Subject: Powered ankle orthosis for gait training

Hello,

We rent therapy equipment to hospitals and clinics. Several of them want a powered ankle orthosis for the right leg. It should move the foot up and down while a patient relearns to walk slowly, at about one stride in two seconds. We would take 100 a year. Our units go from patient to patient and get knocked about.

It must drive the ankle with 8 N m at up to 120 degrees a second, through 20 degrees toes up and 25 degrees toes down. It must never push the ankle with more than 10 N m. Patients weigh up to 90 kg, and some will stand with all their weight on the front of the foot. With the power off, a therapist must still be able to move the ankle by hand, with less than 5 N m. Someone beside the patient must be able to cut the motor at once.

Weight matters a great deal: no more than 1.0 kg on the leg and 0.9 kg elsewhere on the body. It should run for 2 hours away from the wall. The therapist wants to change settings from a few steps away.

Please build it round the closed fabric care shoe that our clinics use, size 28 cm, about 275 mm long and 108 mm wide. It should suit calves 340 to 380 mm round and end no more than 300 mm above the ankle joint. On the inner side of the ankle, nothing may stand more than 65 mm from the middle of the foot, or the other foot will catch it.

It is used indoors and wiped down daily. Soft pieces worn against the body must come off for washing or replacement. IEC 60601-1 will apply.

This is a premium product: cost comes after safety and weight. We assume that you can call on moulders, machine shops, foundries, sewing rooms, sheet-metal and printing firms, board assemblers and the usual component dealers.

Regards

## Design

**1. Separate the walking load from the standing load**

Walking needs 8 N m, capped at 10. Standing is far worse. If the stiff part of the foot ends 78 mm ahead of the ankle, a 90 kg patient on its tip gives 883 N × 0.078 m = 69 N m. I take 70. Gears for that would be too heavy, so end stops carry it past the drive.

**2. Put the supply at the waist and the motor on the leg**

The battery alone weighs 285 g, over a quarter of the leg's allowance, so it goes with the control board in a box on a belt. Moving the motor there too would need pull cables: 8 N m on a 40 mm lever is 200 N in a sheath that crosses hip and knee. The gear motor weighs 176 g and stays on the shank. One 7 mm cable joins the units, and a wireless tablet gives the therapist the settings.

**3. Lay the motor along the shank and turn the corner with a worm**

A gear motor on the ankle axis would stand out sideways by its 80 mm length. Along the shank, it fits under a cover 38.5 mm deep. It sits on the outer side, which leaves just a free hinge and a stop inside.

- The ratio is 44 × 32/3 = 469.
- At 8 N m the motor gives 41 mN m of its rated 45: 0.041 × 44 × 0.75 × 10.67 × 0.56 = 8.1 N m.
- At 120 degrees/s the motor turns at 20 × 469.3 = 9,390 rpm.
- The flexible shaft between gearhead and worm carries 1.35 N m of its 2.5, and forgives small errors of line.

A single-start worm on the same 12 mm pitch diameter has a lead angle of 4.8 degrees. With friction of 0.17 it would lock the foot when power fails. Three starts give 14 degrees, so the ankle can be pushed. The price is 56 % efficiency.

At 10 N m the worm takes 10/0.016 = 625 N of thrust, hence two angular-contact bearings. A shim picked at assembly limits the output shaft's end play to 0.05 mm, which keeps the throated wheel on the worm's axis.

**4. Let the wheel slip before the ankle suffers**

A current limit can't answer a stumble that comes from the foot's side. So the bronze wheel is gripped between two dry linings, 28 × 17.8 mm. Two nested disc springs press with about 1,500 N, of which the grease-sealing O-rings take about 200. The slip torque is 2 × 0.3 × 1,300 N × 11.6 mm = 9 N m. With 1,600 N it would be 9.7, and 3 % more friction would break the cap. Friction varies, so each limiter is set on a rig. The angle sensor reads the output shaft, after the limiter, so a slip doesn't falsify the foot's angle.

**5. Stop the foot on both sides**

Two opposite lugs of the gearcase run in curved slots of the output arm. As a couple, they spare the bearings. On the inner side, a pin 30 mm below the hinge runs in a slot. I estimate a split of 42 N m outside and 28 inside, so each lug bears 42/0.034 = 1,240 N and the pin 930 N. Lugs and slot ends are held to 0.025 mm of position, so that both lugs share the load.

**6. Hide a stirrup in the sole**

The shoe stays whole. A 3 mm stirrup is bonded between its sole and a rubber cup sole, and rises to the output arm outside and to the hinge inside. I estimate 600 MPa in it at the stops. Aluminium 7075 would yield at about 500, while 450 HB wear steel yields at about twice the load. A carbon foot plate would be lighter, but needs a mould and metal fittings at the hinges. The steel weighs an estimated 248 g; weight comes before cost here, so carbon must replace it. The plate must be thicker than 3 mm, because many carbon laminates break near 600 MPa too, and its bends must be tested for splitting.

**7. Hold the calf with an open shell between two frames**

A 3 mm aluminium frame carries the drive outside, and a bent one carries the hinge inside. A printed shell with a 2.4 mm wall joins them behind the calf. Being open in front, it would wring under a one-sided drive, so two hoops 7 mm wide cross its back near the frames' screws. A foam liner and a 50 mm strap fit it to the leg. Screws with sleeve nuts hold the strap and its tab, as rivets would keep them from the wash.

**8. Make the wiring survive patients**

- The cable ends in a junction box behind the calf, so a damaged cable can be changed without opening the drive.
- Motor and angle leads reach that box through a slit rubber sleeve.
- Heel and forefoot pressure sensors lie under the shoe's sole. Their plug parts shoe from brace.
- A loop through the main cable reports a lost connection.
- A latching button on the waist box cuts the motor's supply, while the logic stays alive.
- The pack is 21.6 V and 2 Ah. The driver is off while the charger is plugged in.

**Making, at 100 a year**

- Stirrup, output arm and shank frames: laser-cut sheet. The stirrup and inner frame are bent, with inner radii of 9 and 15 mm. The arm's slots and square are then finished from its axis, as a laser can't hold 0.025 mm. Dowel holes are reamed through mating pieces together.
- Gearcase, lid and motor bracket: milled aluminium, with 5.5 mm radii in the outline's re-entrant corners for the cutter.
- Shaft, worm, pressure plate, hinge pins and bearing ring: turned. The worm is hardened.
- Covers, shell, box and holders: printed PA12. No mould is paid for, and melted-in inserts give lasting threads.
- Belt, pad, strap and liner: cut, then sewn, screwed or taped.
- Bought: gear motor, flexible shaft, worm wheel, bearings, linings, springs, shoe, battery, switches, connectors and tablet.

**Assembly and service**

1. Stack the limiter on its shaft, set the slip and lock the nut.
2. Fit it in the gearcase, screw the worm in through the wheel, set both end plays and close the lid.
3. Couple the motor, then dowel and screw the drive to the outer frame.
4. Press on the output arm, fit guard and leads, and close the cover.
5. Bond filler, stirrup, sensors and shoe into the cup sole.
6. Screw the drive to the calf shell, the arm to the stirrup, and the inner frame to its pins and the shell.
7. Build the box on its belt, plug in the cable, set the angle sensor's zero with the drive's cover off, refit the cover, and test stops, slip and power cut.

The belt comes off by four screws inside the box, once the rear shell and battery are out. Two screws free the calf strap, and two more its tab. Liner and insole peel off.

**Check against the brief**

- 8 N m: the flexible shaft suffices. The motor isn't shown to: its 41 of 45 mN m rests on assumed efficiencies, which are to be measured, and if together they are a tenth lower, it must be a stronger one. Gearhead and worm flanks are to be tested.
- 10 N m cap: to be set and tested on every unit. Wear of 0.12 mm lets the springs down to about 1,350 N and the slip from 9 to 8 N m, so it must be reset by then. That leaves friction and wear 11 % either way, as 10/9 = 1.11 and 8/9 = 0.89; if tests show more, another kind of limiter must replace the linings.
- 120 degrees/s: to be tested. On a nearly empty pack of 18 V, a 24 V winding would give only about 95 at 8 N m. So the motor is wound for 18 V: there it turns at 10,600 rpm under its rated torque, and 10,600 × 6/469.3 = 136 degrees/s. On a fuller pack the driver holds it to 120. The current is a third higher, 3 A at 8 N m, so the fuse is for 4 A, and stop button and cable plug are for 5. The driver lets more than 3 A through only for moments, which spares the plugs on the boards.
- Two-second stride: to be tested. Two full sweeps take 90/120 = 0.75 s, without the time for reversing.
- Travel of 20 and 25 degrees: met at the brace's hinge, set by the slots; the ankle gets this less the cuff's give.
- 90 kg on the forefoot: to be tested.
- Moving by hand: estimated at 3 N m, to be tested.
- Motor cut-off: met by the button.
- Mass: missed on the leg. Shank side and stirrup alone come to about 1.03 kg. I estimate 2.21 kg worn, against 1.9 allowed. The waist unit is to be weighed. At least 2.21 − 1.9 = 0.31 kg must go, more than the whole stirrup weighs, so frames, gearcase and box must get lighter too. Whether they can spare what the carbon plate doesn't save is still to be worked out.
- 2 hours: 43 Wh at an assumed mean of 15 W gives 2.9 h, to be tested.
- Settings at a distance: met by the tablet.
- Shoe: met, drawn 275 mm long and about 107 wide, but another size needs another foot link.
- Calf range: to be tried on legs.
- Height: met, 270 mm of the 300 allowed, to the top of the strap's wings.
- Inner side: met, 57.6 mm to the hinge screw's head, where 65 are allowed.
- Washing: partly missed. Strap, liner, insole and belt come off, but the shoe is bonded and is cleaned in place. It must be exchangeable together with its foot plate, so the carbon plates and the arms must be reamed to one jig instead of in pairs.
- Daily wiping and IEC 60601-1: to be tested.
- Knocks: not shown. Drop tests must tell whether the printed walls, 2 mm on the drive and 1.8 and 1.6 on the box, have to be thicker.
- Cost: not costed.

Other weak spots are the cable's free loop behind the heel, which can snag, and a cuff that gives by a few millimetres at full torque. A snag can trip the patient, so a shorter cable must enter the junction box from above, which widens the box. How its slack hangs at the bent knee is to be tried. The cuff's give takes travel from the ankle; how much is to be measured, and the shell and its hoops stiffened to suit.

The carbon plate with its exchangeable shoe, the lighter frames, gearcase and box, and the cable's entry from above are still to be designed. The model below doesn't have them, nor do the lists of making and assembly. All hold up its release, the cable first.

design.py (build123d, millimetres) builds the pieces and their assembly, and ends with product, the parts list, where each made piece names the folder of its shop programs. Its other words: bodies: what moves as one, the first standing still; joins: how the copies of a body hold; joints: a tree, each at 0 in the pose drawn; stops: copies that meet at the end of a range; couples: gears, screws, belts and cables; cables: drawn only; order: each copy with the way it comes from, and how far; show: about six seconds of the product at work; stands: false if it is held, hung or bolted down; along: threaded on before the wire is fixed; beside: lies by the product; yearly: how many are made in a year; spec: the ratings, loads, sizes and flows of such a product; drives: what moves each axis; unit: two parts of one bought reducer or screw; tolerances: datums, sizes and fits that matter, by piece. Part 1 of 4:

FILE: design.py
"""Powered ankle orthosis for gait training, right leg: brace with shoe and drive, waist controller, cable and tablet."""

import functools
import math

from build123d import *


# ---- Pose and axis. x runs along the foot, y to the wearer's left.
SHANK_LEAN = 25  # forward from upright
HEEL_LIFT = 11  # pitch of the rear foot; the forefoot lies on the floor
ANKLE_ANGLE = SHANK_LEAN - HEEL_LIFT  # toes up counts positive
TOES_UP, TOES_DOWN = 20, 25  # travel
SOLE_DROP = 92  # ankle axis to the sole's underside
BALL_X = 115  # ankle axis to where the sole bends
ANKLE_Z = SOLE_DROP * math.cos(math.radians(HEEL_LIFT)) + BALL_X * math.sin(math.radians(HEEL_LIFT))

# ---- Shoe, from the ankle axis. It stays whole, and is bonded into a cup sole with the stirrup under it.
OUTSOLE_T, STIRRUP_T, SHOE_SOLE_T, RIM_T = 3, 3, 3, 2
SOLE_T = OUTSOLE_T + STIRRUP_T + SHOE_SOLE_T
HEEL_RIM = 18  # height of the sole's rim at the heel
RIM_SEAM = (7.5, 1, 0.6, 55)  # height, width, depth, front end
BED_Z = SOLE_T - SOLE_DROP
SOLE_OUTLINE = [(-64, 0), (-58, -22), (-42, -40), (-18, -52), (10, -54.5), (40, -54.5), (75, -55), (111, -55), (150, -50), (188, -33), (209, -10), (214, 10), (207, 30), (182, 47), (140, 56), (105, 55), (70, 53), (35, 53), (0, 52), (-30, 43), (-54, 27)]
LAST = [(-62, 0), (-56, -20), (-41, -34), (-20, -40), (10, -41), (40, -43), (75, -50), (111, -53), (150, -48), (185, -31), (206, -9), (212, 10), (205, 29), (180, 45), (140, 54), (105, 53), (70, 46), (35, 41), (0, 40), (-30, 38), (-52, 25)]
# contours of the upper: height, heel end, toe end, width at the heel and at the toe in per cent of the last
UPPER_ROWS = [(-87, -62, 213, 100, 100), (-72, -62, 213, 100, 100), (-57, -62, 212, 100, 97), (-45, -61, 207, 100, 90), (-34, -60, 175, 100, 80), (-23, -59, 140, 100, 74), (-11, -57, 108, 100, 66), (2, -55, 90, 98, 62), (16, -53, 79, 96, 58), (30, -52, 67, 95, 54), (45, -52, 57, 95, 50)]
COLLAR = [(-70, -15), (-35, -17), (-8, -24), (19, -19), (28, 3), (47, 16), (58, 33), (90, 33), (90, 60), (-70, 60)]
SIDE_WINDOW = [(43, -12), (53, -14), (61, -9), (68, 4)]
INSTEP_FLAP = [(23, -43), (58, -15), (103, 18), (128, 0), (97, -32), (55, -69)]
ANKLE_STRAP = [(20, 5), (74, 40), (99, 27), (69, 5), (35, -17)]
VAMP_BAND = [(60, -75), (104, -32), (133, -2), (152, -12), (146, -38), (104, -50)]
SHOE_RIVET_AT = (57, -46.8, -72)
UPPER_T, FLAP_T = 2, 3
INSOLE_T = 3
SENSOR_D, SENSOR_T, SOLE_LEAD_D, ANKLE_LEAD_D = 18, 0.5, 1.2, 2.4
HEEL_SENSOR_X, TOE_SENSOR_X = -38, 16  # the toe sensor from the ball
# the sensors' leads lie in channels of the filler, and come up behind and before the stirrup
HEEL_CHANNEL, TOE_CHANNEL, CHANNEL_W = [(HEEL_SENSOR_X, -17), (-17, -45)], [(130, -13), (106, -32), (68, -41), (59, -49)], 3
SOLE_PLUG, SOLE_PLUG_AT = (12, 8, 5), (-9, -37)  # each half of the pair that parts shoe and brace
WIRE_CLIP, WIRE_CLIP_AT = (10, 1.2, 1), (-31, 36)

# for wearers to 90 kg: their whole weight on the tongue's tip is 70 N m, which a stop at each hinge shares, and 600 MPa, half the yield
STIRRUP_BEND_R, STIRRUP_Z = 9, OUTSOLE_T + STIRRUP_T / 2 - SOLE_DROP
STIRRUP_OUTER, STIRRUP_INNER = -51.7, 50  # its outside faces
OUTER_BEND_X, INNER_BEND_X, BEND_TOP = (-4, 54), (-2, 54), STIRRUP_Z + STIRRUP_T / 2 + STIRRUP_BEND_R
# corners with their radii
STIRRUP_BASE = [(OUTER_BEND_X[0], -60, 0), (OUTER_BEND_X[0], -28, 25), (-24, -10, 8), (-24, 6, 8), (INNER_BEND_X[0], 24, 25), (INNER_BEND_X[0], 60, 0), (INNER_BEND_X[1], 60, 0), (INNER_BEND_X[1], 29, 22), (78, 4, 8), (78, -13, 8), (OUTER_BEND_X[1], -35, 12), (OUTER_BEND_X[1], -60, 0)]
OUTER_LEG = [(OUTER_BEND_X[0], BEND_TOP, 0), (OUTER_BEND_X[0], -58, 6), (-30, -53, 5), (-30, -39, 5), (4, -24, 5), (26, -24, 5), (29, -54, 8), (44, -60, 4), (OUTER_BEND_X[1], -74, 4), (OUTER_BEND_X[1], BEND_TOP, 0)]
INNER_LEG = [(INNER_BEND_X[0], BEND_TOP, 0), (INNER_BEND_X[0], -62, 40), (-8, -34, 30), (-8, 8, 7), (8, 8, 7), (8, -29, 25), (INNER_BEND_X[1], -71, 6), (INNER_BEND_X[1], BEND_TOP, 0)]
WINDOW_X = (10, 33)  # one window runs from the base through the bend into the inner leg
BASE_WINDOW = [(WINDOW_X[0], -35, 10), (WINDOW_X[1], -35, 10), (WINDOW_X[1], 60, 0), (WINDOW_X[0], 60, 0)]
LEG_WINDOW = [(WINDOW_X[0], BEND_TOP, 0), (WINDOW_X[0], -66, 30), (7, -45, 4), (WINDOW_X[1], -68, 10), (WINDOW_X[1], BEND_TOP, 0)]
FRAME_T, FRAME_BEND_R = 3, 15
RIVET_D, RIVET_HOLE = 4, 4.2
# two like pins in the inner leg: one is the hinge, and the other the stop, in a slot of the inner frame
PIN_D, PIN_GRIP, PIN_PLAY, PIN_HEAD, PIN_WASHER = 8, 0.03, 0.04, (11, 1.5), (4.3, 12, 1)  # ISO 7093
INNER_STOP_R, INNER_SLOT_W = 30, PIN_D + 0.4
HINGE_PINS = [(0, 0), (0, -INNER_STOP_R)]
ARM_T, ARM_HEAD_R = 3, 22
ARM_OUTLINE = [(-ARM_HEAD_R, 0), (-ARM_HEAD_R, -22), (-35, -47), (-19, -62), (4, -43), (28, -37), (ARM_HEAD_R, 0)]
ARM_SCREWS = [(-21, -44), (17, -31)]
ARM_DOWELS = [(-14, -50), (9, -29)]  # they carry the torque, 1400 N each at the stop, and the screws only clamp
# two opposite lugs of the gearcase take the outer hinge's 42 N m as a couple, which spares the bearings and the gears
# lugs, slots and square are each finished from the axis, so that both lugs touch within 0.05
STOP_R, STOP_ANGLES, STOP_W, STOP_ARC, STOP_H, STOP_SLOT_W = 17, (90, 270), 5, 12, 4, 5.4
STOP_ZONE = 0.025  # tolerance of position
SQUARE, SQUARE_GRIP = 13, 0.03  # the arm is pressed on
SHAFT_SQUARE = SQUARE + SQUARE_GRIP
SHAFT_SCREW_D, SHAFT_WASHER = 6, (6.4, 18, 1.6)  # ISO 7093
GUARD_H, GUARD_ROOM = 6.2, 5.2  # cap over the stops and the shaft's screw
CLINCH_HOLE = 5.4  # M4 self-clinching nut
M3_HOLE, M3_SINK, M2_HOLE = 3.4, 6.72, 2.2  # ISO 273 and ISO 10642
DOWEL_D, DOWEL_L, DOWEL_TIGHT, DOWEL_SLIP = 4, 8, 3.98, 4.03  # ISO 2338 m6; each hole is reamed through both pieces, screwed together, and then eased in one

# ---- Drive. X forward, Y up the shank, Z outward from the gearcase's seat; all under the cover
DRIVE_Y = 56  # gearcase's seat from the middle of the foot
# the throated wheel is bought, as the hob cuts no throat, and the worm's flanks are polished, not ground
# 8 N m gives 410 MPa on the flanks by DIN 3996; the lead of 14 degrees doesn't lock, so that about 3 N m moves the ankle without power
MODULE, WHEEL_TEETH, WORM_STARTS, WORM_PITCH_D = 1, 32, 3, 12  # axial module
PRESSURE_ANGLE, BACKLASH, TIP_PLAY = 20, 0.04, 0.2  # backlash on the worm, and as much on the wheel
WORM_RATIO, GEARHEAD_RATIO = WHEEL_TEETH / WORM_STARTS, 44
TOOTH_PITCH, WHEEL_PITCH_D = math.pi * MODULE, MODULE * WHEEL_TEETH
WORM_LEAD, CENTRES = TOOTH_PITCH * WORM_STARTS, (WORM_PITCH_D + WHEEL_PITCH_D) / 2
WORM_OD, WORM_ROOT = WORM_PITCH_D + 2 * MODULE, WORM_PITCH_D - 2 * (MODULE + TIP_PLAY)
WORM_HALF, WORM_SHOULDER, WORM_SHOULDER_D, WORM_END, WORM_STUB_D = 10, 13, 8.5, 39, 6
WORM_JOURNAL, WORM_FLAT, WORM_FLAT_FROM = 5.99, 2.5, 29  # g6, as the worm is screwed in and out through the wheel, and leaves its lower bearing in the case; its flat from the axis, and up the stub
WORM_BEARING = (6, 17, 6, 9.5)  # 706A, face to face; each bears the 625 N of thrust at 10 N m: bore, outside, width, inner ring's outside
BACK_BEARING = (17, 26, 5, 19.9)  # 6803, sealed
LID_BEARING = (8, 16, 5, 10.6)  # 688, sealed
WORM_SEAT, SEAT_GRIP = WORM_SHOULDER + WORM_BEARING[2], 0.01  # the output bearings' seats are N7
WHEEL_OD, WHEEL_W, HUB_D, HUB_PLAY, HUB_FLATS, FLATS_PLAY = WHEEL_PITCH_D + 3 * MODULE, 7, 15, 0.04, 13, 0.08
# two dry linings (friction 0.3, 3.5 MPa) slip at 9 N m; an O-ring outside and one inside each keep the grease off
LINING_D, LINING_BORE, LINING_T, SEAL_CORD, PLATE_D, PLATE_T, PLATE_RIM = 28, 17.8, 1, 1.2, 31, 2, 1
# two nested DIN 2093 C 28, their cone 1.0 free, press with 1500 N: after 0.12 of wear the slip is 8 N m, and the nut is set again
SPRINGS, SPRING_OD, SPRING_ID, SPRING_T, SPRING_CONE, SPRING_SEAT = 2, 28, 14.2, 0.8, 0.39, 28.3
NUT_D, NUT_OD, NUT_T, NUT_SLOT, NUT_CHAMFER = 12, 22, 4, (3, 2), 30  # DIN 981 KM 1
TAB_WASHER, KEYWAY_W, KEYWAY_FLOOR = (17, 25, 1), 3, 4.3  # DIN 5406 MB 1: ring, over the tabs, thickness
TAB_DISH, NUT_ROOM = 25, TAB_WASHER[1] + 2  # the tabs are dished towards the nut, and turn inside the lid's room for it
LIP_T, LIP_W = 0.8, 1.25
# a shim under the lid bearing's inner ring, picked at assembly, holds the throated wheel on the worm's axis against the mesh's side thrust
SHIM, END_PLAY = (LID_BEARING[0], 11, 0.5), 0.05  # bore, outside, thickness; the most play that it leaves
BACK_SEAT_Z, BACK_BOSS_R = BACK_BEARING[2], STOP_R + STOP_W / 2 + 0.2
SHAFT_FLANGE_T, SHAFT_SHOULDER_D, SHAFT_SHOULDER_L = 1.6, 19.5, 0.4
FLANGE_TOP = BACK_SEAT_Z + SHAFT_SHOULDER_L + SHAFT_FLANGE_T
WORM_X, WORM_Z = -CENTRES, FLANGE_TOP + LINING_T + WHEEL_W / 2
PLATE_Z = FLANGE_TOP + WHEEL_W + 2 * LINING_T
HUB_FLATS_Z, HUB_TOP = PLATE_Z - 0.5, PLATE_Z + PLATE_T - 0.2
WASHER_Z = PLATE_Z + PLATE_T + SPRINGS * SPRING_T + SPRING_CONE
NUT_Z, KEYWAY_FROM = WASHER_Z + TAB_WASHER[2], WASHER_Z - 0.2
NUT_RISE = 1.61  # room over the nut, for the stack's tolerance (0.6), its setting (0.4) and the shim
LID_BEARING_Z, LID_JOURNAL = NUT_Z + NUT_T + NUT_RISE, LID_BEARING[0] - 0.01  # g6, so that the lid lifts off with its bearing to set the limiter
LID_BEARING_TOP, SHIM_Z = LID_BEARING_Z + LID_BEARING[2], LID_BEARING_Z - END_PLAY - SHIM[2]
ARM_Z = -STIRRUP_OUTER - DRIVE_Y + ARM_T  # the arm's outer face
SHAFT_BOTTOM = ARM_Z - ARM_T + 0.2
SHAFT_TAP, SHAFT_DRILL = 10.5, 13  # depths of the screw's hole
MAGNET_D, MAGNET_T, MAGNET_SEAT, MAGNET_SUNK = 6, 2.5, 6.1, 1  # magnetised across; it stands out of the steel, and gives 45 mT at the chip
SHAFT_TOP = LID_BEARING_TOP - 0.2 - MAGNET_T + MAGNET_SUNK
CASE_H, CASE_R, CAVITY_D, CASE_FILLET = 22, 19.9, 36, 5.5
CASE_BLOCK = (-32.5, -7, -22.5, 27)  # round the worm: X from, to, Y from, to
LUG, LUG_T = (-11, 19, 8, 52), 5
LUG_SCREWS, LUG_DOWELS = [(-5, 28), (-5, 37.5), (14, 37.5), (14, 47)], [(14, 28), (-5, 47)]  # the dowels carry the torque
LID_SCREWS, LID_BOSS_R = [(-10.8, -18), (-10.8, 18), (15, 15)], 3.5
LID_TAP, LID_DRILL = 6.5, 8
RING_D, RING_THREAD_L = 18, 7  # M18 x 1 ring that sets the worm's end play
RING_LOCK, RING_LOCK_L = (WORM_X, 24), 4  # set screw from the back that locks the ring
RING_BORE, RING_PIN_R, RING_PIN_D, RING_PIN_DEEP, RELIEF_D = 6.3, 6, 2, 3, 13.5  # its bore is a gap seal round the stub
GASKET_T, GASKET_SQUEEZE, LID_T, SPIGOT_H, SPIGOT_BORE = 0.5, 0.05, 2.5, 2, 31
LID_Z, SPIGOT_D = CASE_H + GASKET_T - GASKET_SQUEEZE, CAVITY_D - 0.03
LID_BOSS_D, LID_TOP = NUT_ROOM + 3, LID_BEARING_TOP + LIP_T
POST_Y, POST_D, POST_TOP = 14.5, 5, LID_BEARING_TOP + 1.6  # chip 0.8 high, 1 from the magnet
POST_TAP, POST_DRILL, LID_HOLE = 4, 5, 2.9
ANGLE_BOARD, ANGLE_BOARD_T, ANGLE_PLUG_Y = (16, -18, 28), 1, 24  # width, Y from, to
FERRULE_D, FERRULE_L, FLEX_D, FLEX_FROM, FLEX_TO, SET_SCREW_IN, SET_SCREW = 12, 18, 7, 29, 96, 6.5, (4, 3)  # the set screws lie under the ferrules' faces
MOTOR_D, GEARHEAD_Y, GEARHEAD_L, MOTOR_L = 22, 102, 32, 48
GEARHEAD_PILOT, GEARHEAD_PCD, GEARHEAD_SHAFT_L = 12, 17, 15  # its shaft and flat are like the worm's stub
BRACKET_WEB, BRACKET_RAIL, BRACKET_L, BRACKET_FRONT = 3, 5, 10, 8
BRACKET_SCREWS, BRACKET_DOWELS = ([(x, GEARHEAD_Y - BRACKET_L + 3.5) for x in row] for row in ((-28, 3), (-19, -6)))

# ---- Cover and shank link
COVER_BASE = [(-38, -26), (-7, -26), (-1, -23), (13, -20.5), (25, -7), (25, 95), (-17, 218), (-38, 218)]
COVER_FACE = [(-33, -25.5), (-7, -25.5), (-1, -23), (13, -20.5), (24, -7.5), (24, 93), (-18, 216), (-33, 216)]
COVER_H, COVER_TOP_H, COVER_KINK, COVER_WALL, COVER_EDGE_R, COVER_CORNER_R = 38.5, 30, 100, 2, 4, 5
COVER_REAR_R = 11  # the blend along its rear edge
LABEL_AT, LABEL, LABEL_DEEP = (-4, 46), (27, 95), 0.5
COVER_SCREWS, COVER_BOSS_D, COVER_BOSS_H = [(18, 58), (-31.5, 58), (-1, 146), (-31.5, 198)], 8, 8.5
SHANK_FRAME_FROM = 14
SHANK_FRAME_WINDOWS = [((-20, 74), 26, 14), ((-22, 143), 72, 16)]
SHELL_SCREWS, SHELL_PAD_T = [(6, 70), (3, 128), (-14, 187)], 3.5  # their heads lie under the inner face
THROUGH_SCREWS = COVER_SCREWS[1::2]  # the cover's rear screws hold the shell too, so that its hoops are fixed at their roots
CUFF_X, CUFF_Y, CUFF_R, CUFF_FROM, CUFF_TOP = -5, 9, 61, 200, 262
SHELL_ROWS = [(20, 0, -1, 48), (56, -1.5, 0, 49), (92, -2.5, 1.5, 51), (128, -3.5, 4, 54.5), (164, -4.5, 7.5, 59), (CUFF_FROM, CUFF_X, CUFF_Y, CUFF_R)]  # height, centre x and y, radius
SHELL_WALL = 2.4
# height, centre x and y, radius, front end at the outer frame
HOOPS, HOOP_T = [(64, -1.5, 0, 63, 6), (192.5, CUFF_X, CUFF_Y, 71, -14)], 7
SHELL_TRIM = [(-80, 56), (-42, 50), (-24, 26), (20, 26), (22, 178), (3, 212), (3, CUFF_TOP), (-80, CUFF_TOP)]
INNER_SHANK_Y, INNER_SHANK_KNEE, INNER_SHANK_FLARE, INNER_SHANK_L = 52.5, 50, 10, 151
# the inner frame's side view, with its tail for the stop; its 28 N m there give 160 MPa
INNER_SHANK = [(-6, 200, 0), (-12, 10, 60), (-25, -32, 9), (-1, -43, 40), (23, -33, 9), (12, 10, 60), (6, 200, 0)]
INNER_SCREWS = (26, 144)  # up the flared leg
BUSH = (PIN_D, 10, 15, 1)  # bore, outside, flange, its thickness
PIN_L = BUSH[3] + FRAME_T + 0.4  # out of the stirrup, with end play
LINER_T, LINER_H, LINER_SPAN = 3, 60, 68
WEBBING_W, WEBBING_T, STRAP_Z = 50, 1.5, 228
SHIN, SHIN_R, TAPE_T = (28, 10), 48, 1
# the loop tape runs back to the screws, and the hook tape through the ring to the tip, so that they lap by 40 or more round calves of 320 to 400
LOOP_TAPE, HOOK_TAPE = ((0, 0.9), (2, 0.45)), ((2, 0.5), (4, 0.92))  # from and to: which straight of the strap, and how far along it
WING_T, WING_REACH, WING_X, WING_H = 3, 56, (-20, 27), (-33, 42)  # the outer face lies WING_REACH from the cuff's middle
WING_SLOT, WING_RIVET_X, BUTTON_X, BUTTON_BOSS = (7, 12), 19.5, -12, 5.5
TAB_RIVET_X, STRAP_RIVET_PITCH, CAP_RIVET_D = 35, 26, 12
LOOP_WIRE, LOOP_SPAN, LOOP_X, LOOP_TURN, LOOP_BEND_R = 3, 19, 46, 25, 4
# the strap and its tab are screwed, so that they come off to be washed
TAB_GRIP, STRAP_GRIP = 3 * WEBBING_T + LOOP_WIRE + 0.1, WEBBING_T + WING_T
TAB_SLEEVE, STRAP_SLEEVE = 7, 4  # length of the sleeve nut and of its screw, short of the grip so that the heads clamp
CONDUIT_D, CONDUIT_BORE, CONDUIT_NOTCH, CONDUIT_SQUEEZE = 10, 7, 10.4, 0.4  # a slit sleeve, which goes over the finished leads
CONDUIT_SCREW, CONDUIT_FOOT = (-26, 208.5), (204.5, 217.5)  # its holder on the outer shank frame
CRADLE_LIP = 1.3  # flat left on each side of the hollow that it lies in
TIE_W, TIE_T, TIE_Z = 2.5, 1, 213  # a cable tie round its end lies in a groove of the holder, and takes a pull
KEY_HOLE, DRIVER_HOLE = 7.5, 5.5  # in the calf shell: behind the cover's front screws, and opposite the shell's own
POD_ABOUT, POD_R, POD_TURN, POD_Z = (-3.5, 4), 61, 20, (92, 158)  # junction box behind the calf, turned toward the inner side
POD_W, POD_L, POD_DEEP, POD_WALL, GLAND_WALL = 29, POD_Z[1] - POD_Z[0], 23.5, 2, 4
POD_EAR, POD_LEAD_Z, POD_NOTCH_Y, GLAND_NOTCH = 19.5, 13.5, -18, 12.4
POD_LEAD_AT = tuple(Vector(POD_ABOUT) + Vector(-POD_R - POD_LEAD_Z, 0).rotate(Axis.Z, -POD_TURN))[:2]
JUNCTION_BOARD, JUNCTION_HOLES, JUNCTION_HOLE, JUNCTION_POST = (22, 48), 20, 2.4, 3
JUNCTION_PLUGS = {"signals": (0, -13), "phases": (-4, -4), "sole": (6, -5), "motor": (-4, 4), "angle": (6, 4), "hall": (0, 12)}
CONDUIT_PATH = [(-26, -69, 221), (-26, -69, 240), (-52, -54, 286), (-120, 12, 240), (*POD_LEAD_AT, 174), (*POD_LEAD_AT, POD_Z[1] + 6)]  # control points
CONDUIT_SPIGOT = 11

# ---- Waist unit
WAIST_AT, WAIST_TURN = (306, 105, 992), -12
HIP_FRONT, HIP_SIDE, HIP_R = (40, -45), (1, -65), 100  # centres of the belt's curves on the right side
HIP_BACK, BACK_R = (-14, -35), 130
BELT_BACK_X = HIP_BACK[0] - BACK_R
BUCKLE_X, BUCKLE_W, BUCKLE_H, BUCKLE_L, BUCKLE_SOCKET, BUCKLE_SLOT, BUCKLE_BAR, BUCKLE_WALL, BUCKLE_RING = 143, 57, 10, 78, 51, 4.6, 5, 1.8, 9
PAD_T, PAD_H, PAD_DROP, PAD_REACH, PAD_END_R, FACING_H, FACING_REACH, FACING_END_R = 6, 94, 10, 48, 42, 66, 32, 28
CLOTH_T, BINDING_W = 0.5, 6
SEAM_W, SEAM_DEEP, FACING_SEAMS, BINDING_SEAM = 0.8, 0.2, (2.5, 6), 4  # rows of stitches, and how far they lie from the edge
ADJUSTER = (32, 58, 4)
TAIL_L, TAIL_SWING, TAIL_SLANT, TAIL_RUN, FOLD_AT = 162, 25, 6, 42, 18  # the free end runs back from the buckle, and hangs from a slanted fold
BELT_LOOP_AT, BELT_LOOP_L, BELT_LOOP_TURN, UPPER_RING_SWING = (-27, 30), 62, 3, 55  # it runs over the belt, and holds the upper ring
D_RING_W, D_RING_L, RING_TAB_W, RING_TAB_L = 24, 22, 20, (14, 70)
BELT_PLATE, BELT_SCREWS, BELT_SCREW_SEAT = (62, 70, 4), (46, 56), 4.3  # screwed from inside the box, so that the belt comes off to be washed
BOX_BACK, BOX_DROP, BOX_TILT = 162, 25, -10
# the box: X to the wearer's right, Y up, Z backward from its front face
SHIELD = [(48, -117), (92, -43), (92, 52), (77, 66)]
BOX_DEEP, BOX_WALL, BOX_FLANGE_T, BOX_CORNER_R = 40, 1.8, 3, 5
STEP_X, STEP_Y, PANEL_X, PANEL_Y, PANEL_T = 51, -35, 88, (-17, 38), 2
STEP_T = 5  # the wall that carries the socket
REAR_RIM, REAR_CROWN, CROWN_INSET, REAR_WALL = 10, 4, 24, 1.6
BOX_SCREWS = [(s * x, y) for s in (-1, 1) for x, y in ((70, 59), (43, -109))]
ROCKER_AT, BUTTON_AT, SOCKET_AT = (18, 21), (-7, 20), (72, 17)
ROCKER_CUT, BUTTON_HOLE, SOCKET_HOLE, JACK_HOLE = (19.4, 13), 12.4, 14.4, 8.4
BATTERY, BATTERY_AT, BATTERY_PAD_T, BATTERY_PAD_SQUEEZE = (112, 68, 20), (0, 24), 6, 2
HOLDER_SCREWS, HOLDER_H = [(60, 49), (60, -24)], 8  # on each side of the front face
CONTROL_BOARD, CONTROL_AT, CONTROL_HOLES, CONTROL_HOLE, CONTROL_Z, BOARD_T = (88, 80), (0, -58), (76, 68), 3.2, 8.5, 1.6
CONTROL_PLUGS = {"charge": (-27, 33), "battery": (-14, 33), "power": (10, 33), "stop": (24, 33), "phases": (38, 11), "signals": (38, -14)}
# each lead fits one socket only: its JST series and that series' pitch
CONTROL_SERIES, JST_PITCH = {"charge": "PH", "battery": "XA", "power": "VH", "stop": "XH", "phases": "XH"}, {"PH": 2, "XA": 2.5, "XH": 2.5, "VH": 3.96}
PLUG_L, CABLE_D = 54, 7
# the hanging cable, in the room and then along the shank; 970 long between plug and gland, and held nowhere else, it has 100 to spare at heel strike
CABLE_HANG = [((150, 28, 770), (0, -0.3, -1)), ((114, 0, 635), (-0.25, -0.2, -1)), ((99, -30, 480), (-0.15, -0.25, -1))]
CABLE_RUN = [((-58, -64, 261), (0, -0.1, -1)), ((-54, -81, 105), (0.07, -0.1, -1)), ((-48, -88, 12), (0.05, 0, -1)), ((-47, -81, -6), (0, 1, -1)), ((-49, -62, -14), (-0.28, 1, 0))]
CABLE_BEHIND = [((-70, -13, 6), (-0.35, 1, 0.5)), ((-76, 29, 44), (0.05, 0.15, 1))]  # its loop behind the heel
TABLET, TABLET_AT, TABLET_TURN = (116, 192, 9), (570, 344, 1112), (5, -12, 10)

INSERT_L, INSERT_DEEP = 6, 7  # slim heat-set inserts, drawn at the size of their holes: the thread and 1

# ---- Where the links and units stand
FOOT = Pos(0, 0, ANKLE_Z) * Rot(0, HEEL_LIFT, 0)
SHANK = Pos(0, 0, ANKLE_Z) * Rot(0, SHANK_LEAN, 0)
FOREFOOT = Pos(BALL_X, 0, -SOLE_DROP) * Rot(0, -HEEL_LIFT, 0)
OUTWARD = Pos(0, -DRIVE_Y, 0) * Rot(90, 0, 0)
DRIVE, OUTPUT = SHANK * OUTWARD, FOOT * OUTWARD
WORM_LINE = Pos(WORM_X, 0, WORM_Z) * Rot(-90, 0, 0)
INWARD = Rot(-90, 0, 0)
FLIP = Rot(180, 0, 0)
FLARE = Pos(0, INNER_SHANK_Y, INNER_SHANK_KNEE) * Rot(-INNER_SHANK_FLARE, 0, 0)
BACKWARD = Plane((0, 0, 0), (0, -1, 0), (-1, 0, 0)).location
POD = Pos(*POD_ABOUT, sum(POD_Z) / 2) * Rot(0, 0, -POD_TURN) * Pos(-POD_R, 0, 0) * BACKWARD
WAIST = Pos(*WAIST_AT) * Rot(0, 0, WAIST_TURN)
BOX_ON_BELT = Pos(-BOX_BACK, 0, -BOX_DROP) * Rot(0, BOX_TILT, 0) * BACKWARD
BOX = WAIST * BOX_ON_BELT
SADDLE = BOX_ON_BELT.inverse() * Pos(BELT_BACK_X + WEBBING_T / 2, 0, 0) * BACKWARD  # the belt plate's face, seen from the box
LOW = (Align.CENTER, Align.CENTER, Align.MIN)
HIGH = (Align.CENTER, Align.CENTER, Align.MAX)


# ---- Sketch helpers
def polar(r, degrees, centre=(0, 0)):
    return centre[0] + r * math.cos(math.radians(degrees)), centre[1] + r * math.sin(math.radians(degrees))


def outline(corners, radius=0):
    """A polygon with rounded corners."""
    area = sum(a[0] * b[1] - a[1] * b[0] for a, b in zip(corners, corners[1:] + corners[:1]))
    with BuildSketch() as sketch:
        Polygon(*(corners if area > 0 else corners[::-1]), align=None)
        if radius:
            fillet(sketch.vertices(), radius)
    return sketch.sketch


def rounded(corners):
    """A polygon whose corners (x, y, radius) have radii of their own."""
    with BuildSketch() as sketch:
        add(outline([corner[:2] for corner in corners]))
        for x, y, radius in corners:
            if radius:
                fillet(sketch.vertices().sort_by_distance((x, y))[0], radius)
    return sketch.sketch


def span(x0, x1, y0, y1, radius=0):
    return outline([(x0, y0), (x1, y0), (x1, y1), (x0, y1)], radius)


def curved(points):
    """A smooth closed outline."""
    with BuildSketch() as sketch:
        make_face([Edge.make_spline([Vector(p) for p in points], periodic=True, parameters=list(range(len(points) + 1)))])
    return sketch.sketch


def both_sides(half):
    return half + [(-x, y) for x, y in reversed(half)]


def turned(profile):
    """The half section (radius, z) of a round piece."""
    return Plane.XZ * outline(profile)


def course(posts):
    """The straights (from, to, heading) of a strip led round posts (x, y, radius). It turns left where the radius is positive; its ends have none."""
    runs = []
    for (x0, y0, r0), (x1, y1, r1) in zip(posts, posts[1:]):
        heading = math.degrees(math.atan2(y1 - y0, x1 - x0) - math.asin((r1 - r0) / math.hypot(x1 - x0, y1 - y0)))
        runs.append((polar(r0, heading - 90, (x0, y0)), polar(r1, heading - 90, (x1, y1)), heading))
    return runs


def strip(posts, thickness):
    """The edge-on section of a strap or a bent sheet."""
    runs = course(posts)
    sides = [[(polar(s, h + 90, a), polar(s, h + 90, b), h) for a, b, h in runs] for s in (thickness / 2, -thickness / 2)]
    with BuildSketch() as sketch:
        with BuildLine():
            for side in sides:
                for a, b, _ in side:
                    Line(a, b)
                for (_, b, h), (c, _, _) in zip(side, side[1:]):
                    TangentArc(b, c, tangent=polar(1, h))
            Line(sides[0][0][0], sides[1][0][0])
            Line(sides[0][-1][1], sides[1][-1][1])
        make_face()
    return sketch.sketch


def bent(corners, radius):
    """Posts for a sheet whose middle runs through these corners."""
    posts = [(*corners[0], 0)]
    for a, b, c in zip(corners, corners[1:], corners[2:]):
        before, after = (math.degrees(math.atan2(q[1] - p[1], q[0] - p[0])) for p, q in ((a, b), (b, c)))
        turn = (after - before + 180) % 360 - 180
        r = math.copysign(radius, turn)
        posts.append((*polar(r / math.cos(math.radians(turn / 2)), before + turn / 2 + 90, b), r))
    return posts + [(*corners[-1], 0)]


def end_edges(part, posts, thickness, plane=Plane.XY):
    """The short edges at a strip's end corners."""
    ends = [Axis(plane.from_local_coords((*p[:2], 0)), plane.z_dir) for p in posts]
    return [e for e in part.edges() if abs(e.length - thickness) < 0.01 and any((e.center() - a.position).cross(a.direction).length < 0.01 for a in ends)]


def strap(posts, thickness, width, end_r):
    with BuildPart() as band:
        extrude(strip(posts, thickness), width / 2, both=True)
        fillet(end_edges(band.part, (posts[0], posts[-1]), thickness), end_r)
    return band.part


# ---- Standard parts
KEY = {2: 1.5, 2.5: 2, 3: 2.5, 4: 3, 6: 5}


def make_screw(head, d, length):
    """ISO 4762 "cap", ISO 7380 "button" or ISO 10642 "flat"."""
    shank = [(0, -length), (0.38 * d, -length), (d / 2, 0.12 * d - length)]
    rim = {2: 1.9, 2.5: 2.25, 3: 2.75}[d] if head == "cap" else min(0.95 * d, 5.25) if head == "button" else 1.12 * d
    top = {"cap": d, "button": 0.55 * d, "flat": 0}[head]
    with BuildPart() as screw:
        with BuildSketch(Plane.XZ):
            with BuildLine():
                if head == "flat":
                    Polyline(*shank, (d / 2, d / 2 - rim), (rim, 0), (0, 0), close=True)
                elif head == "cap":
                    Polyline(*shank, (d / 2, 0), (rim, 0), (rim, 0.9 * d), (rim - 0.1 * d, top), (0, top), close=True)
                else:
                    Polyline((0.38 * d, top), (0, top), *shank, (d / 2, 0), (rim, 0), (rim, 0.08 * d))
                    RadiusArc((rim, 0.08 * d), (0.38 * d, top), -1.1 * d)
            make_face()
        revolve(axis=Axis.Z)
        with BuildSketch(Plane.XY.offset(top)):
            RegularPolygon((KEY[d] if head == "cap" else KEY[d] * 0.8) / 2, 6, major_radius=False)
        extrude(amount=-(0.55 if head == "cap" else 0.33) * d, mode=Mode.SUBTRACT)
    return screw.part


def make_pan_screw(d, length, tip_d, tip_l):
    with BuildPart() as screw:
        revolve(turned([(0, -length), (tip_d / 2, -length), (d / 2, tip_l - length), (d / 2, 0), (d / 2 + 1, 0), (d / 2 + 1, 0.4 * d), (0.62 * d, 0.8 * d), (0, 0.8 * d)]), Axis.Z)
        with Locations((0, 0, 0.8 * d)):
            Box(d, 0.5, 1, align=HIGH, mode=Mode.SUBTRACT)
            Box(0.5, d, 1, align=HIGH, mode=Mode.SUBTRACT)
    return screw.part


def make_set_screw(d, length):
    with BuildPart() as screw:
        revolve(turned([(0, -length), (0.38 * d, -length), (d / 2, 0.12 * d - length), (d / 2, 0), (0, 0)]), Axis.Z)
        with BuildSketch():
            RegularPolygon(d / 4, 6, major_radius=False)
        extrude(amount=-0.4 * d, mode=Mode.SUBTRACT)
    return screw.part


def make_ring(bore, outside, z0, z1):
    with BuildPart() as ring:
        revolve(turned([(bore / 2, z0), (outside / 2, z0), (outside / 2, z1), (bore / 2, z1)]), Axis.Z)
    return ring.part


def make_pin(d, length, edge):
    with BuildPart() as pin:
        Cylinder(d / 2, length, align=LOW)
        chamfer(pin.edges().filter_by(GeomType.CIRCLE), edge)
    return pin.part


def make_hex_nut(d, flats, height):
    with BuildPart() as nut:
        with BuildSketch():
            RegularPolygon(flats / 2, 6, major_radius=False)
            Circle(d / 2, mode=Mode.SUBTRACT)
        extrude(amount=height)
    return nut.part


def make_clinch_nut():
    with BuildPart() as nut:  # M4
        revolve(turned([(2, -0.9), (CLINCH_HOLE / 2, -0.9), (CLINCH_HOLE / 2, 0), (3.95, 0), (3.95, 2), (2, 2)]), Axis.Z)
    return nut.part


def make_rivet(head_d, head_h, tail_d, grip):
    """As set, with an oval head and a rolled tail."""
    r = RIVET_D / 2
    with BuildPart() as rivet:
        with BuildSketch(Plane.XZ):
            with BuildLine():
                Polyline((0, head_h), (0, -grip), (0.6 * r, -grip), (r, -grip - 0.8), (tail_d / 2 - 0.4, -grip - 0.8), (tail_d / 2, -grip), (r, -grip), (r, 0), (head_d / 2, 0), (head_d / 2, head_h / 4))
                TangentArc((0, head_h), (head_d / 2, head_h / 4), tangent=(1, 0))
            make_face()
        revolve(axis=Axis.Z)
    return rivet.part


def make_sleeve_nut(length):
    """Half of an M3 binding screw. Its flat head lies under z = 0, and its sleeve fits a rivet's hole."""
    r = RIVET_D / 2
    with BuildPart() as nut:
        revolve(turned([(0, -0.9), (4.1, -0.9), (4.5, -0.5), (4.5, 0), (r, 0), (r, length), (1.5, length), (1.5, 0), (0, 0)]), Axis.Z)
        with Locations((0, 0, -0.9)):
            Box(9, 0.8, 0.4, align=LOW, mode=Mode.SUBTRACT)
    return nut.part


def make_sleeve_screw(length):
    """The other half."""
    with BuildPart() as screw:
        revolve(turned([(0, -length), (1.14, -length), (1.5, 0.36 - length), (1.5, 0), (5, 0), (5, 0.4), (3.8, 1.2), (0, 1.2)]), Axis.Z)
        with BuildSketch(Plane.XY.offset(1.2)):
            RegularPolygon(1, 6, major_radius=False)
        extrude(amount=-1.2, mode=Mode.SUBTRACT)
    return screw.part


def ball_track(r, width):
    """The section of the row of balls where it dips into the inner ring."""
    return [(r, width / 2 - 1), (r - 0.5, width / 2 - 0.5), (r - 0.5, width / 2 + 0.5), (r, width / 2 + 1)]


def make_inner_ring(bearing):
    bore, width, out = bearing[0] / 2, bearing[2], bearing[3] / 2
    with BuildPart() as ring:
        revolve(turned([(bore, 0), (out, 0), *ball_track(out, width), (out, width), (bore, width)]), Axis.Z)
    return ring.part


def make_outer_ring(bearing):
    bore, outside, width, inner = bearing
    seal, land, out = inner / 2 + 0.05, (outside - inner + bore) / 2, outside / 2
    with BuildPart() as ring:  # with its balls, and its seals or cage
        revolve(turned([(seal, 0.3), (land, 0.3), (land, 0), (out, 0), (out, width), (land, width), (land, width - 0.3), (seal, width - 0.3), *ball_track(seal, width)[::-1]]), Axis.Z)
    return ring.part


def make_o_ring(bore):
    with BuildPart() as ring:
        Torus((bore + SEAL_CORD) / 2, SEAL_CORD / 2)
    return ring.part


def make_disc_spring():
    rim, bore = SPRING_OD / 2, SPRING_ID / 2
    underside = [(bore, SPRING_CONE), (bore + 1, SPRING_CONE), (rim - 1, 0), (rim, 0)]
    with BuildPart() as disc:  # as fitted
        revolve(turned(underside + [(r, z + SPRING_T) for r, z in reversed(underside)]), Axis.Z)
    return disc.part


def make_slotted_nut():
    bore, face, rim = NUT_D / 2, TAB_WASHER[0] / 2, NUT_OD / 2
    with BuildPart() as nut:  # its chamfer lies over the washer's tabs
        revolve(turned([(bore, 0), (face, 0), (rim, (rim - face) * math.tan(math.radians(NUT_CHAMFER))), (rim, NUT_T), (bore, NUT_T)]), Axis.Z)
        with PolarLocations(NUT_OD / 2, 4):
            Box(2 * NUT_SLOT[1], NUT_SLOT[0], NUT_T, align=LOW, mode=Mode.SUBTRACT)
    return nut.part


def make_tab_washer():
    ring_d, tabs_d, t = TAB_WASHER
    tab_w, slot_floor, bore, dish = KEYWAY_W - 0.2, NUT_OD / 2 - NUT_SLOT[1], NUT_D / 2 + 0.05, math.radians(TAB_DISH)
    heel = (ring_d / 2 + t * math.tan(dish / 2), 0)
    tip = polar((tabs_d / 2 - heel[0]) / math.cos(dish), TAB_DISH, heel)
    with BuildPart() as washer:  # as locked: one tab in the shaft's keyway, and one bent into the nut's slot
        revolve(turned([(bore, 0), heel, tip, polar(t, TAB_DISH + 90, tip), (ring_d / 2, t), (bore, t)]), Axis.Z)
        with BuildSketch():
            Circle(ring_d / 2)
            with PolarLocations(bore, 12, start_angle=360 / 13, angular_range=360 * 12 / 13):
                Rectangle(tabs_d / 2, tab_w, align=(Align.MIN, Align.CENTER))
        extrude(amount=NUT_T, mode=Mode.INTERSECT)
        extrude(span(KEYWAY_FLOOR + 0.2, slot_floor + 0.2, -tab_w / 2, tab_w / 2), t)
        extrude(span(slot_floor + 0.2, slot_floor + 0.2 + t, -tab_w / 2, tab_w / 2), t + 2.5)
    return washer.part


def make_wire_clip():
    side, base, lip = WIRE_CLIP
    top = base + ANKLE_LEAD_D
    with BuildPart() as clip:  # its tongue pinches a lead that runs along Y
        Box(side, side, base, align=LOW)
        fillet(clip.edges().filter_by(Axis.Z), 1)
        extrude(side_cut([(-2.5, base), (-1.5, base), (-1.5, top), (1.4, top), (2, base + 1.5), (3.5, base + 2), (2, top + lip), (-2.5, top + lip)]), side / 2 - 2, both=True)
    return clip.part


def make_sole_socket():
    length, width, height = SOLE_PLUG
    with BuildPart() as socket:
        Box(length, width, height, align=(Align.MIN, Align.CENTER, Align.MIN))
        with Locations((0, 0, height / 2)):
            Box(length, width - 1.6, height - 1.6, mode=Mode.SUBTRACT)
    return socket.part


def make_sole_plug():
    length, width, height = SOLE_PLUG
    with BuildPart() as plug:
        with Locations((0, 0, height / 2)):
            Box(length, width - 1.7, height - 1.7)
            Box(length / 2 + 2, width, height - 1.2, align=(Align.MAX, Align.CENTER, Align.CENTER))
    return plug.part


def make_bush():
    bore, outside, flange, t = BUSH
    with BuildPart() as bush:
        revolve(turned([(bore / 2, -FRAME_T), (outside / 2 - 0.3, -FRAME_T), (outside / 2, 0.6 - FRAME_T), (outside / 2, 0), (flange / 2, 0), (flange / 2, t), (bore / 2, t)]), Axis.Z)
    return bush.part


def make_gland():
    bore = CABLE_D / 2
    with BuildPart() as gland:  # M12 x 1.5
        revolve(turned([(bore, -8), (6, -8), (6, 5.5), (8.3, 5.5), (8.3, 16), (6, 22), (bore, 22)]), Axis.Z)
        add(make_hex_nut(12, 15, 3.5))
    return gland.part


# ---- Shoe
def contour(row, grow):
    z, heel, toe, wide_heel, wide_toe = row
    x0, x1 = LAST[0][0], max(x for x, _ in LAST)
    points = []
    for x, y in LAST:
        share = (x - x0) / (x1 - x0)
        width = (wide_heel + (wide_toe - wide_heel) * share) / 100 + grow / 44
        points.append((heel - grow + share * (toe - heel + 2 * grow), y * width))
    return Pos(0, 0, z + 0.75 * grow) * curved(points)


@functools.cache
def last_body(grow):
    with BuildPart() as last:
        loft([contour(row, grow) for row in UPPER_ROWS])
    return last.part


def over_sole(height):
    """The ball and the toe end of a line this far above the sole's underside, in the side view."""
    ball = (BALL_X - height * math.tan(math.radians(HEEL_LIFT / 2)), height - SOLE_DROP)
    return [ball, polar(120, HEEL_LIFT, ball)]


def rim_line():
    return [(-70, HEEL_RIM - SOLE_DROP), (0, HEEL_RIM - SOLE_DROP - 1), (80, BED_Z), *over_sole(SOLE_T)]


def side_cut(corners, radius=0):
    return Plane.XZ * outline(corners, radius)


def sole_outline(inset):
    with BuildSketch() as sketch:
        add(curved(SOLE_OUTLINE))
        if inset:
            offset(amount=-inset)
    return Pos(0, 0, -SOLE_DROP) * sketch.sketch


def above(height):
    """The side view of all that lies more than this far above the sole's underside."""
    return side_cut([(-70, height - SOLE_DROP), *over_sole(height), (235, 60), (-70, 60)])


def make_cup_sole():
    height, width, deep, end = RIM_SEAM
    with BuildPart() as sole:
        extrude(sole_outline(0), 40, dir=(0, 0, 1))
        extrude(side_cut([*rim_line(), *over_sole(0)[::-1], (-45, -SOLE_DROP), (-70, 2 - SOLE_DROP)]), 70, both=True, mode=Mode.INTERSECT)
        with BuildPart(mode=Mode.SUBTRACT):
            extrude(sole_outline(RIM_T), 45, dir=(0, 0, 1))
            extrude(above(OUTSOLE_T), 70, both=True, mode=Mode.INTERSECT)
        with BuildPart(mode=Mode.SUBTRACT):  # seam round the heel
            extrude(Pos(0, 0, height - SOLE_DROP) * span(-70, end, -70, 70), width)
            extrude(sole_outline(deep), 20, dir=(0, 0, 1), mode=Mode.SUBTRACT)
    return sole.part


def layer_posts(height):
    return bent([(-70, height - SOLE_DROP), *over_sole(height)], 40)


def filler_posts():
    return layer_posts(OUTSOLE_T + STIRRUP_T / 2)


def make_sole_filler():
    with BuildSketch() as gaps:  # for the stirrup as far as it lies low, and for the leads
        add(rounded(STIRRUP_BASE))
        offset(amount=0.5)
        add(span(-70, 120, STIRRUP_OUTER + 3, STIRRUP_INNER - 3), mode=Mode.INTERSECT)
        for channel in (HEEL_CHANNEL, TOE_CHANNEL):
            for a, b in zip(channel, channel[1:]):
                SlotCenterPoint((Vector(a) + Vector(b)) / 2, b, CHANNEL_W)
    with BuildPart() as filler:
        extrude(sole_outline(RIM_T), 40, dir=(0, 0, 1))
        extrude(Pos(0, 0, -SOLE_DROP) * gaps.sketch, 20, dir=(0, 0, 1), mode=Mode.SUBTRACT)
        extrude(Plane.XZ * strip(filler_posts(), STIRRUP_T), 70, both=True, mode=Mode.INTERSECT)
    return filler.part


def make_shoe_sole():
    with BuildPart() as sole:
        extrude(contour(UPPER_ROWS[0], 0), 40, dir=(0, 0, 1))
        extrude(above(SOLE_T - SHOE_SOLE_T), 70, both=True, mode=Mode.INTERSECT)
        extrude(above(SOLE_T), 70, both=True, mode=Mode.SUBTRACT)
        extrude(Plane.YZ * strip(stirrup_posts(), STIRRUP_T), OUTER_BEND_X[1] + 2, mode=Mode.SUBTRACT)  # its soft edge gives to the stirrup's bends
    return sole.part


def make_shoe_upper():
    with BuildPart() as upper:
        add(last_body(0))
        extrude(above(SOLE_T), 70, both=True, mode=Mode.INTERSECT)
        extrude(side_cut(COLLAR, 8), 70, both=True, mode=Mode.SUBTRACT)
        add(last_body(-UPPER_T), mode=Mode.SUBTRACT)
        extrude(side_cut(SIDE_WINDOW), 70, both=True, mode=Mode.SUBTRACT)
        with Locations(Pos(*SHOE_RIVET_AT) * INWARD):
            Cylinder(RIVET_HOLE / 2, 10, mode=Mode.SUBTRACT)
    return upper.part


def make_flap(corners, radius):
    with BuildPart() as flap:
        add(last_body(FLAP_T))
        extrude(side_cut(corners, radius), 70, both=True, mode=Mode.INTERSECT)
        add(last_body(0), mode=Mode.SUBTRACT)
    return flap.part


def insole_posts():
    return layer_posts(SOLE_T + INSOLE_T / 2)


def make_insole():
    with BuildPart() as insole:
        extrude(contour(UPPER_ROWS[0], -UPPER_T - 2), 40, dir=(0, 0, 1))
        extrude(Plane.XZ * strip(insole_posts(), INSOLE_T), 70, both=True, mode=Mode.INTERSECT)
    return insole.part


def make_sole_sensor():
    with BuildPart() as sensor:
        with BuildSketch():
            Circle(SENSOR_D / 2)
            Rectangle(SENSOR_D, 6, align=(Align.MIN, Align.CENTER))
        extrude(amount=SENSOR_T)
    return sensor.part


# ---- Foot link
def stirrup_posts():
    outer, inner = STIRRUP_OUTER + STIRRUP_T / 2, STIRRUP_INNER - STIRRUP_T / 2
    return bent([(outer, -20), (outer, STIRRUP_Z), (inner, STIRRUP_Z), (inner, PIN_HEAD[0])], STIRRUP_BEND_R + STIRRUP_T / 2)


def make_stirrup():
    outer, inner = (Plane.XZ.offset(-y) for y in (STIRRUP_OUTER, STIRRUP_INNER))
    with BuildPart() as stirrup:
        extrude(Plane.YZ * strip(stirrup_posts(), STIRRUP_T), 100, both=True)
        with BuildPart(mode=Mode.INTERSECT):
            extrude(Pos(0, 0, BEND_TOP) * (rounded(STIRRUP_BASE) - rounded(BASE_WINDOW)), 15, dir=(0, 0, -1))
            extrude(outer * rounded(OUTER_LEG), 2 * STIRRUP_T, both=True)
            extrude(inner * (rounded(INNER_LEG) - rounded(LEG_WINDOW)), 2 * STIRRUP_T, both=True)
        for face, places, d in ((outer, ARM_SCREWS, 4), (outer, ARM_DOWELS, DOWEL_TIGHT), (inner, HINGE_PINS, PIN_D)):
            with BuildSketch(face):
                with Locations(*places):
                    Circle(d / 2)
            extrude(amount=STIRRUP_T, both=True, mode=Mode.SUBTRACT)
    return stirrup.part


def stop_arc(start, end, width, radius=STOP_R):
    with BuildSketch() as sketch:
        SlotArc(Edge.make_circle(radius, start_angle=start, end_angle=end), width)
    return sketch.sketch


def stop_slot_ends():
    """From and to, in degrees, for each of the gearcase's lugs."""
    reach = STOP_ARC / 2 - math.degrees((STOP_SLOT_W - STOP_W) / 2 / STOP_R)
    return [(lug - TOES_UP - reach, lug + TOES_DOWN + reach) for lug in STOP_ANGLES]


def make_output_arm():
    with BuildPart() as arm:
        with BuildSketch() as profile:
            Polygon(*ARM_OUTLINE, align=None)
            fillet(profile.vertices().filter_by(lambda v: v.Y < 0), 6)
            Circle(ARM_HEAD_R)
            with Locations(*ARM_SCREWS):
                Circle(2.1, mode=Mode.SUBTRACT)
            with Locations(*ARM_DOWELS):
                Circle(DOWEL_SLIP / 2, mode=Mode.SUBTRACT)
            Rectangle(SQUARE, SQUARE, mode=Mode.SUBTRACT)
            for ends in stop_slot_ends():  # the gearcase's lugs meet these slots' ends
                add(stop_arc(*ends, STOP_SLOT_W), mode=Mode.SUBTRACT)
        extrude(amount=ARM_T)
    return arm.part

def make_ankle_guard():
    washer, head = SHAFT_WASHER[1] / 2 + 0.2, SHAFT_SCREW_D
    with BuildPart() as guard:  # it centres on the shaft's washer
        revolve(Plane.XZ * rounded([(0, GUARD_H, 0), (head + 3, GUARD_H, 15), (ARM_HEAD_R, 1.2, 0), (ARM_HEAD_R, 0, 0), (washer + 0.4, 0, 0), (washer, 0.4, 0), (washer, 2, 0), (head, 3.5, 0), (head / 2, GUARD_ROOM, 0), (0, GUARD_ROOM, 0)]), Axis.Z)
    return guard.part


def hinge_pin_profile():
    seat, journal, head, under = (PIN_D + PIN_GRIP) / 2, (PIN_D - PIN_PLAY) / 2, PIN_HEAD[0] / 2, -STIRRUP_T
    return [(head - 0.5, under - PIN_HEAD[1]), (head, under - PIN_HEAD[1] + 0.5), (head, under), (seat, under), (seat, -0.3), (journal, 0), (journal, PIN_L - 0.3), (journal - 0.3, PIN_L)]


def make_hinge_pin():
    profile = hinge_pin_profile()
    with BuildPart() as pin:  # tapped M4
        revolve(turned([(2, profile[0][1]), *profile, (2, PIN_L)]), Axis.Z)
    return pin.part


# ---- Drive
def output_shaft_profile():
    back, lid, hub, neck, shoulder = BACK_BEARING[0] / 2, LID_JOURNAL / 2, (HUB_D - HUB_PLAY) / 2, NUT_D / 2 - 0.8, SHIM_Z
    lower = [(back - 0.4, SHAFT_BOTTOM), (back, SHAFT_BOTTOM + 0.4), (back, BACK_SEAT_Z), (SHAFT_SHOULDER_D / 2, BACK_SEAT_Z), (SHAFT_SHOULDER_D / 2, FLANGE_TOP - SHAFT_FLANGE_T), (PLATE_D / 2, FLANGE_TOP - SHAFT_FLANGE_T)]
    upper = [(PLATE_D / 2, FLANGE_TOP), (hub, FLANGE_TOP), (hub, HUB_TOP - 0.3), (hub - 0.3, HUB_TOP), (neck, HUB_TOP), (neck, HUB_TOP + 1.5), (NUT_D / 2, HUB_TOP + 1.5), (NUT_D / 2, shoulder - 0.3), (NUT_D / 2 - 0.3, shoulder), (lid, shoulder), (lid, SHAFT_TOP - 0.3), (lid - 0.3, SHAFT_TOP)]
    return lower, upper


def make_output_shaft():
    lower, upper = output_shaft_profile()
    with BuildPart() as shaft:
        revolve(turned([(0, SHAFT_BOTTOM), *lower, *upper, (0, SHAFT_TOP)]), Axis.Z)
        with BuildSketch(Plane.XY.offset(ARM_Z)):  # square for the arm
            Circle(PLATE_D / 2)
            Rectangle(SHAFT_SQUARE, SHAFT_SQUARE, mode=Mode.SUBTRACT)
        extrude(amount=-ARM_T, mode=Mode.SUBTRACT)
        with BuildSketch(Plane.XY.offset(HUB_FLATS_Z)):  # hexagon that drives the pressure plate
            Circle(PLATE_D / 2)
            RegularPolygon((HUB_FLATS - FLATS_PLAY) / 2, 6, major_radius=False, rotation=30, mode=Mode.SUBTRACT)
        extrude(amount=PLATE_T + 1, mode=Mode.SUBTRACT)
        with BuildSketch(Plane.YZ.offset(KEYWAY_FLOOR)):  # keyway for the tab washer
            SlotCenterPoint((0, LID_BEARING_Z), (0, KEYWAY_FROM), KEYWAY_W)
        extrude(amount=NUT_D, mode=Mode.SUBTRACT)
        with Locations((0, 0, SHAFT_BOTTOM)):
            Cylinder(SHAFT_SCREW_D / 2, SHAFT_TAP, align=LOW, mode=Mode.SUBTRACT)
            Cylinder(SHAFT_SCREW_D / 2 - 0.5, SHAFT_DRILL, align=LOW, mode=Mode.SUBTRACT)
        with Locations((0, 0, SHAFT_TOP)):
            Cylinder(MAGNET_SEAT / 2, MAGNET_SUNK, align=HIGH, mode=Mode.SUBTRACT)
    return shaft.part


def worm_groove(r):
    """Width of the thread's groove at this radius."""
    return TOOTH_PITCH / 2 + BACKLASH + (2 * r - WORM_PITCH_D) * math.tan(math.radians(PRESSURE_ANGLE))


def wheel_gap(z):
    """The section, z from the wheel's middle, of the gap that the worm's thread sweeps out as the two roll together."""
    hob = WORM_OD / 2 + TIP_PLAY
    reach = math.sqrt(hob**2 - z**2)
    root, over = CENTRES - reach, WHEEL_OD / 2 + 0.1

    def flank(r, side):
        swept, widest = math.acos(min(root / r, 1)), []
        for k in range(-40, 41):
            angle = swept * k / 40
            across = CENTRES - r * math.cos(angle)
            half = (TOOTH_PITCH - worm_groove(math.hypot(across, z))) / 2 + 1.5 * BACKLASH
            shift = r * math.sin(angle) + WORM_LEAD * math.atan2(z, across) / math.tau - side * half
            widest.append(side * (angle - 2 * shift / WHEEL_PITCH_D))
        return polar(r, 180 - side * math.degrees(max(widest)))

    left, right = ([flank(root + share * (over - root), side) for share in (0, 0.08, 0.25, 0.5, 0.75, 1)] for side in (-1, 1))
    with BuildSketch() as gap:
        with BuildLine():
            Spline(*left)
            Line(left[-1], right[-1])
            Spline(*right[::-1])
            Line(right[0], left[0])
        make_face()
    return Pos(0, 0, z) * gap.sketch


def make_worm_wheel():
    with BuildPart() as gap:
        loft([wheel_gap(k * (WHEEL_W + 0.2) / 6) for k in range(-3, 4)])
    with BuildPart() as wheel:
        Cylinder(WHEEL_OD / 2, WHEEL_W)
        Torus(CENTRES, WORM_PITCH_D / 2 - MODULE, mode=Mode.SUBTRACT)  # the throat
        with PolarLocations(0, WHEEL_TEETH, start_angle=180 / WHEEL_TEETH):
            add(gap.part, mode=Mode.SUBTRACT)
        Cylinder(HUB_D / 2, WHEEL_W, mode=Mode.SUBTRACT)
    return wheel.part


def make_lining():
    return make_ring(LINING_BORE, LINING_D, 0, LINING_T)


def make_pressure_plate():
    with BuildPart() as plate:  # its rim centres the springs
        revolve(turned([(0, 0), (PLATE_D / 2, 0), (PLATE_D / 2, PLATE_T + PLATE_RIM), (SPRING_SEAT / 2, PLATE_T + PLATE_RIM), (SPRING_SEAT / 2, PLATE_T), (0, PLATE_T)]), Axis.Z)
        with BuildSketch():
            RegularPolygon(HUB_FLATS / 2, 6, major_radius=False)
        extrude(amount=PLATE_T, mode=Mode.SUBTRACT)
    return plate.part


def worm_profile():
    journal, shoulder, tip, stub, root = WORM_JOURNAL / 2, WORM_SHOULDER_D / 2, WORM_OD / 2, WORM_STUB_D / 2 - 0.02, WORM_ROOT / 2
    half = [(tip, WORM_HALF - 1), (root - 0.2, WORM_HALF), (shoulder, WORM_HALF), (shoulder, WORM_SHOULDER), (journal, WORM_SHOULDER)]
    lower = [(journal - 0.4, -WORM_SEAT), (journal, 0.4 - WORM_SEAT), *[(r, -z) for r, z in reversed(half)]]
    return lower, [*half, (journal, WORM_SEAT), (stub, WORM_SEAT + 0.5), (stub, WORM_END - 0.4), (stub - 0.4, WORM_END)]


def make_worm():
    lower, upper = worm_profile()
    root, over = WORM_ROOT / 2, WORM_OD / 2 + 0.2
    section = turned([(root, -worm_groove(root) / 2), (over, -worm_groove(over) / 2), (over, worm_groove(over) / 2), (root, worm_groove(root) / 2)])
    groove = Solid.sweep(section.face(), Wire([Edge.make_helix(WORM_LEAD, WORM_LEAD, WORM_PITCH_D / 2)]), is_frenet=True)
    with BuildPart() as worm:
        revolve(Rot(0, 0, 100) * turned([(0, lower[0][1]), *lower, *upper, (0, WORM_END)]), Axis.Z)
        for k in range(-6, 4):  # three right-hand starts
            add(Pos(0, 0, k * TOOTH_PITCH) * groove, mode=Mode.SUBTRACT)
        with Locations((0, -WORM_FLAT - 1, WORM_FLAT_FROM)):
            Box(WORM_STUB_D, 2, WORM_END, align=LOW, mode=Mode.SUBTRACT)
    return worm.part


def bearing_ring_profile():
    top, nose = CASE_BLOCK[3], WORM_BEARING[1] / 2 - 0.2
    return [(nose, WORM_SEAT), (nose, WORM_SEAT + 2.4), (RING_D / 2, WORM_SEAT + 3), (RING_D / 2, top - 0.6), (RING_D / 2 - 0.6, top)]


def make_bearing_ring():
    foot, top = WORM_SEAT, CASE_BLOCK[3]
    with BuildPart() as ring:
        revolve(turned([(RING_BORE / 2, foot + 1), (RELIEF_D / 2, foot + 1), (RELIEF_D / 2, foot), *bearing_ring_profile(), (RING_BORE / 2, top)]), Axis.Z)
        with Locations(*[(s * RING_PIN_R, 0, top) for s in (-1, 1)]):  # for a pin spanner
            Cylinder(RING_PIN_D / 2, RING_PIN_DEEP, align=HIGH, mode=Mode.SUBTRACT)
    return ring.part


def blended(shapes):
    """Several outlines as one, with the cutter's radius in the corners between them."""
    with BuildSketch() as sketch:
        add(shapes)
        offset(amount=CASE_FILLET)
        offset(amount=-CASE_FILLET)
    return sketch.sketch


def lid_shapes():
    with BuildSketch() as sketch:
        Circle(CASE_R)
        with Locations(*LID_SCREWS):
            Circle(LID_BOSS_R)
    return sketch.sketch


def lid_outline():
    return blended(lid_shapes())


def case_outline():
    return blended([lid_shapes(), span(*CASE_BLOCK, 3)])


def case_base():
    return blended([lid_shapes(), span(*CASE_BLOCK, 3), span(*LUG, 4)])


def stop_lugs():
    return [stop_arc(a - STOP_ARC / 2, a + STOP_ARC / 2, STOP_W) for a in STOP_ANGLES]
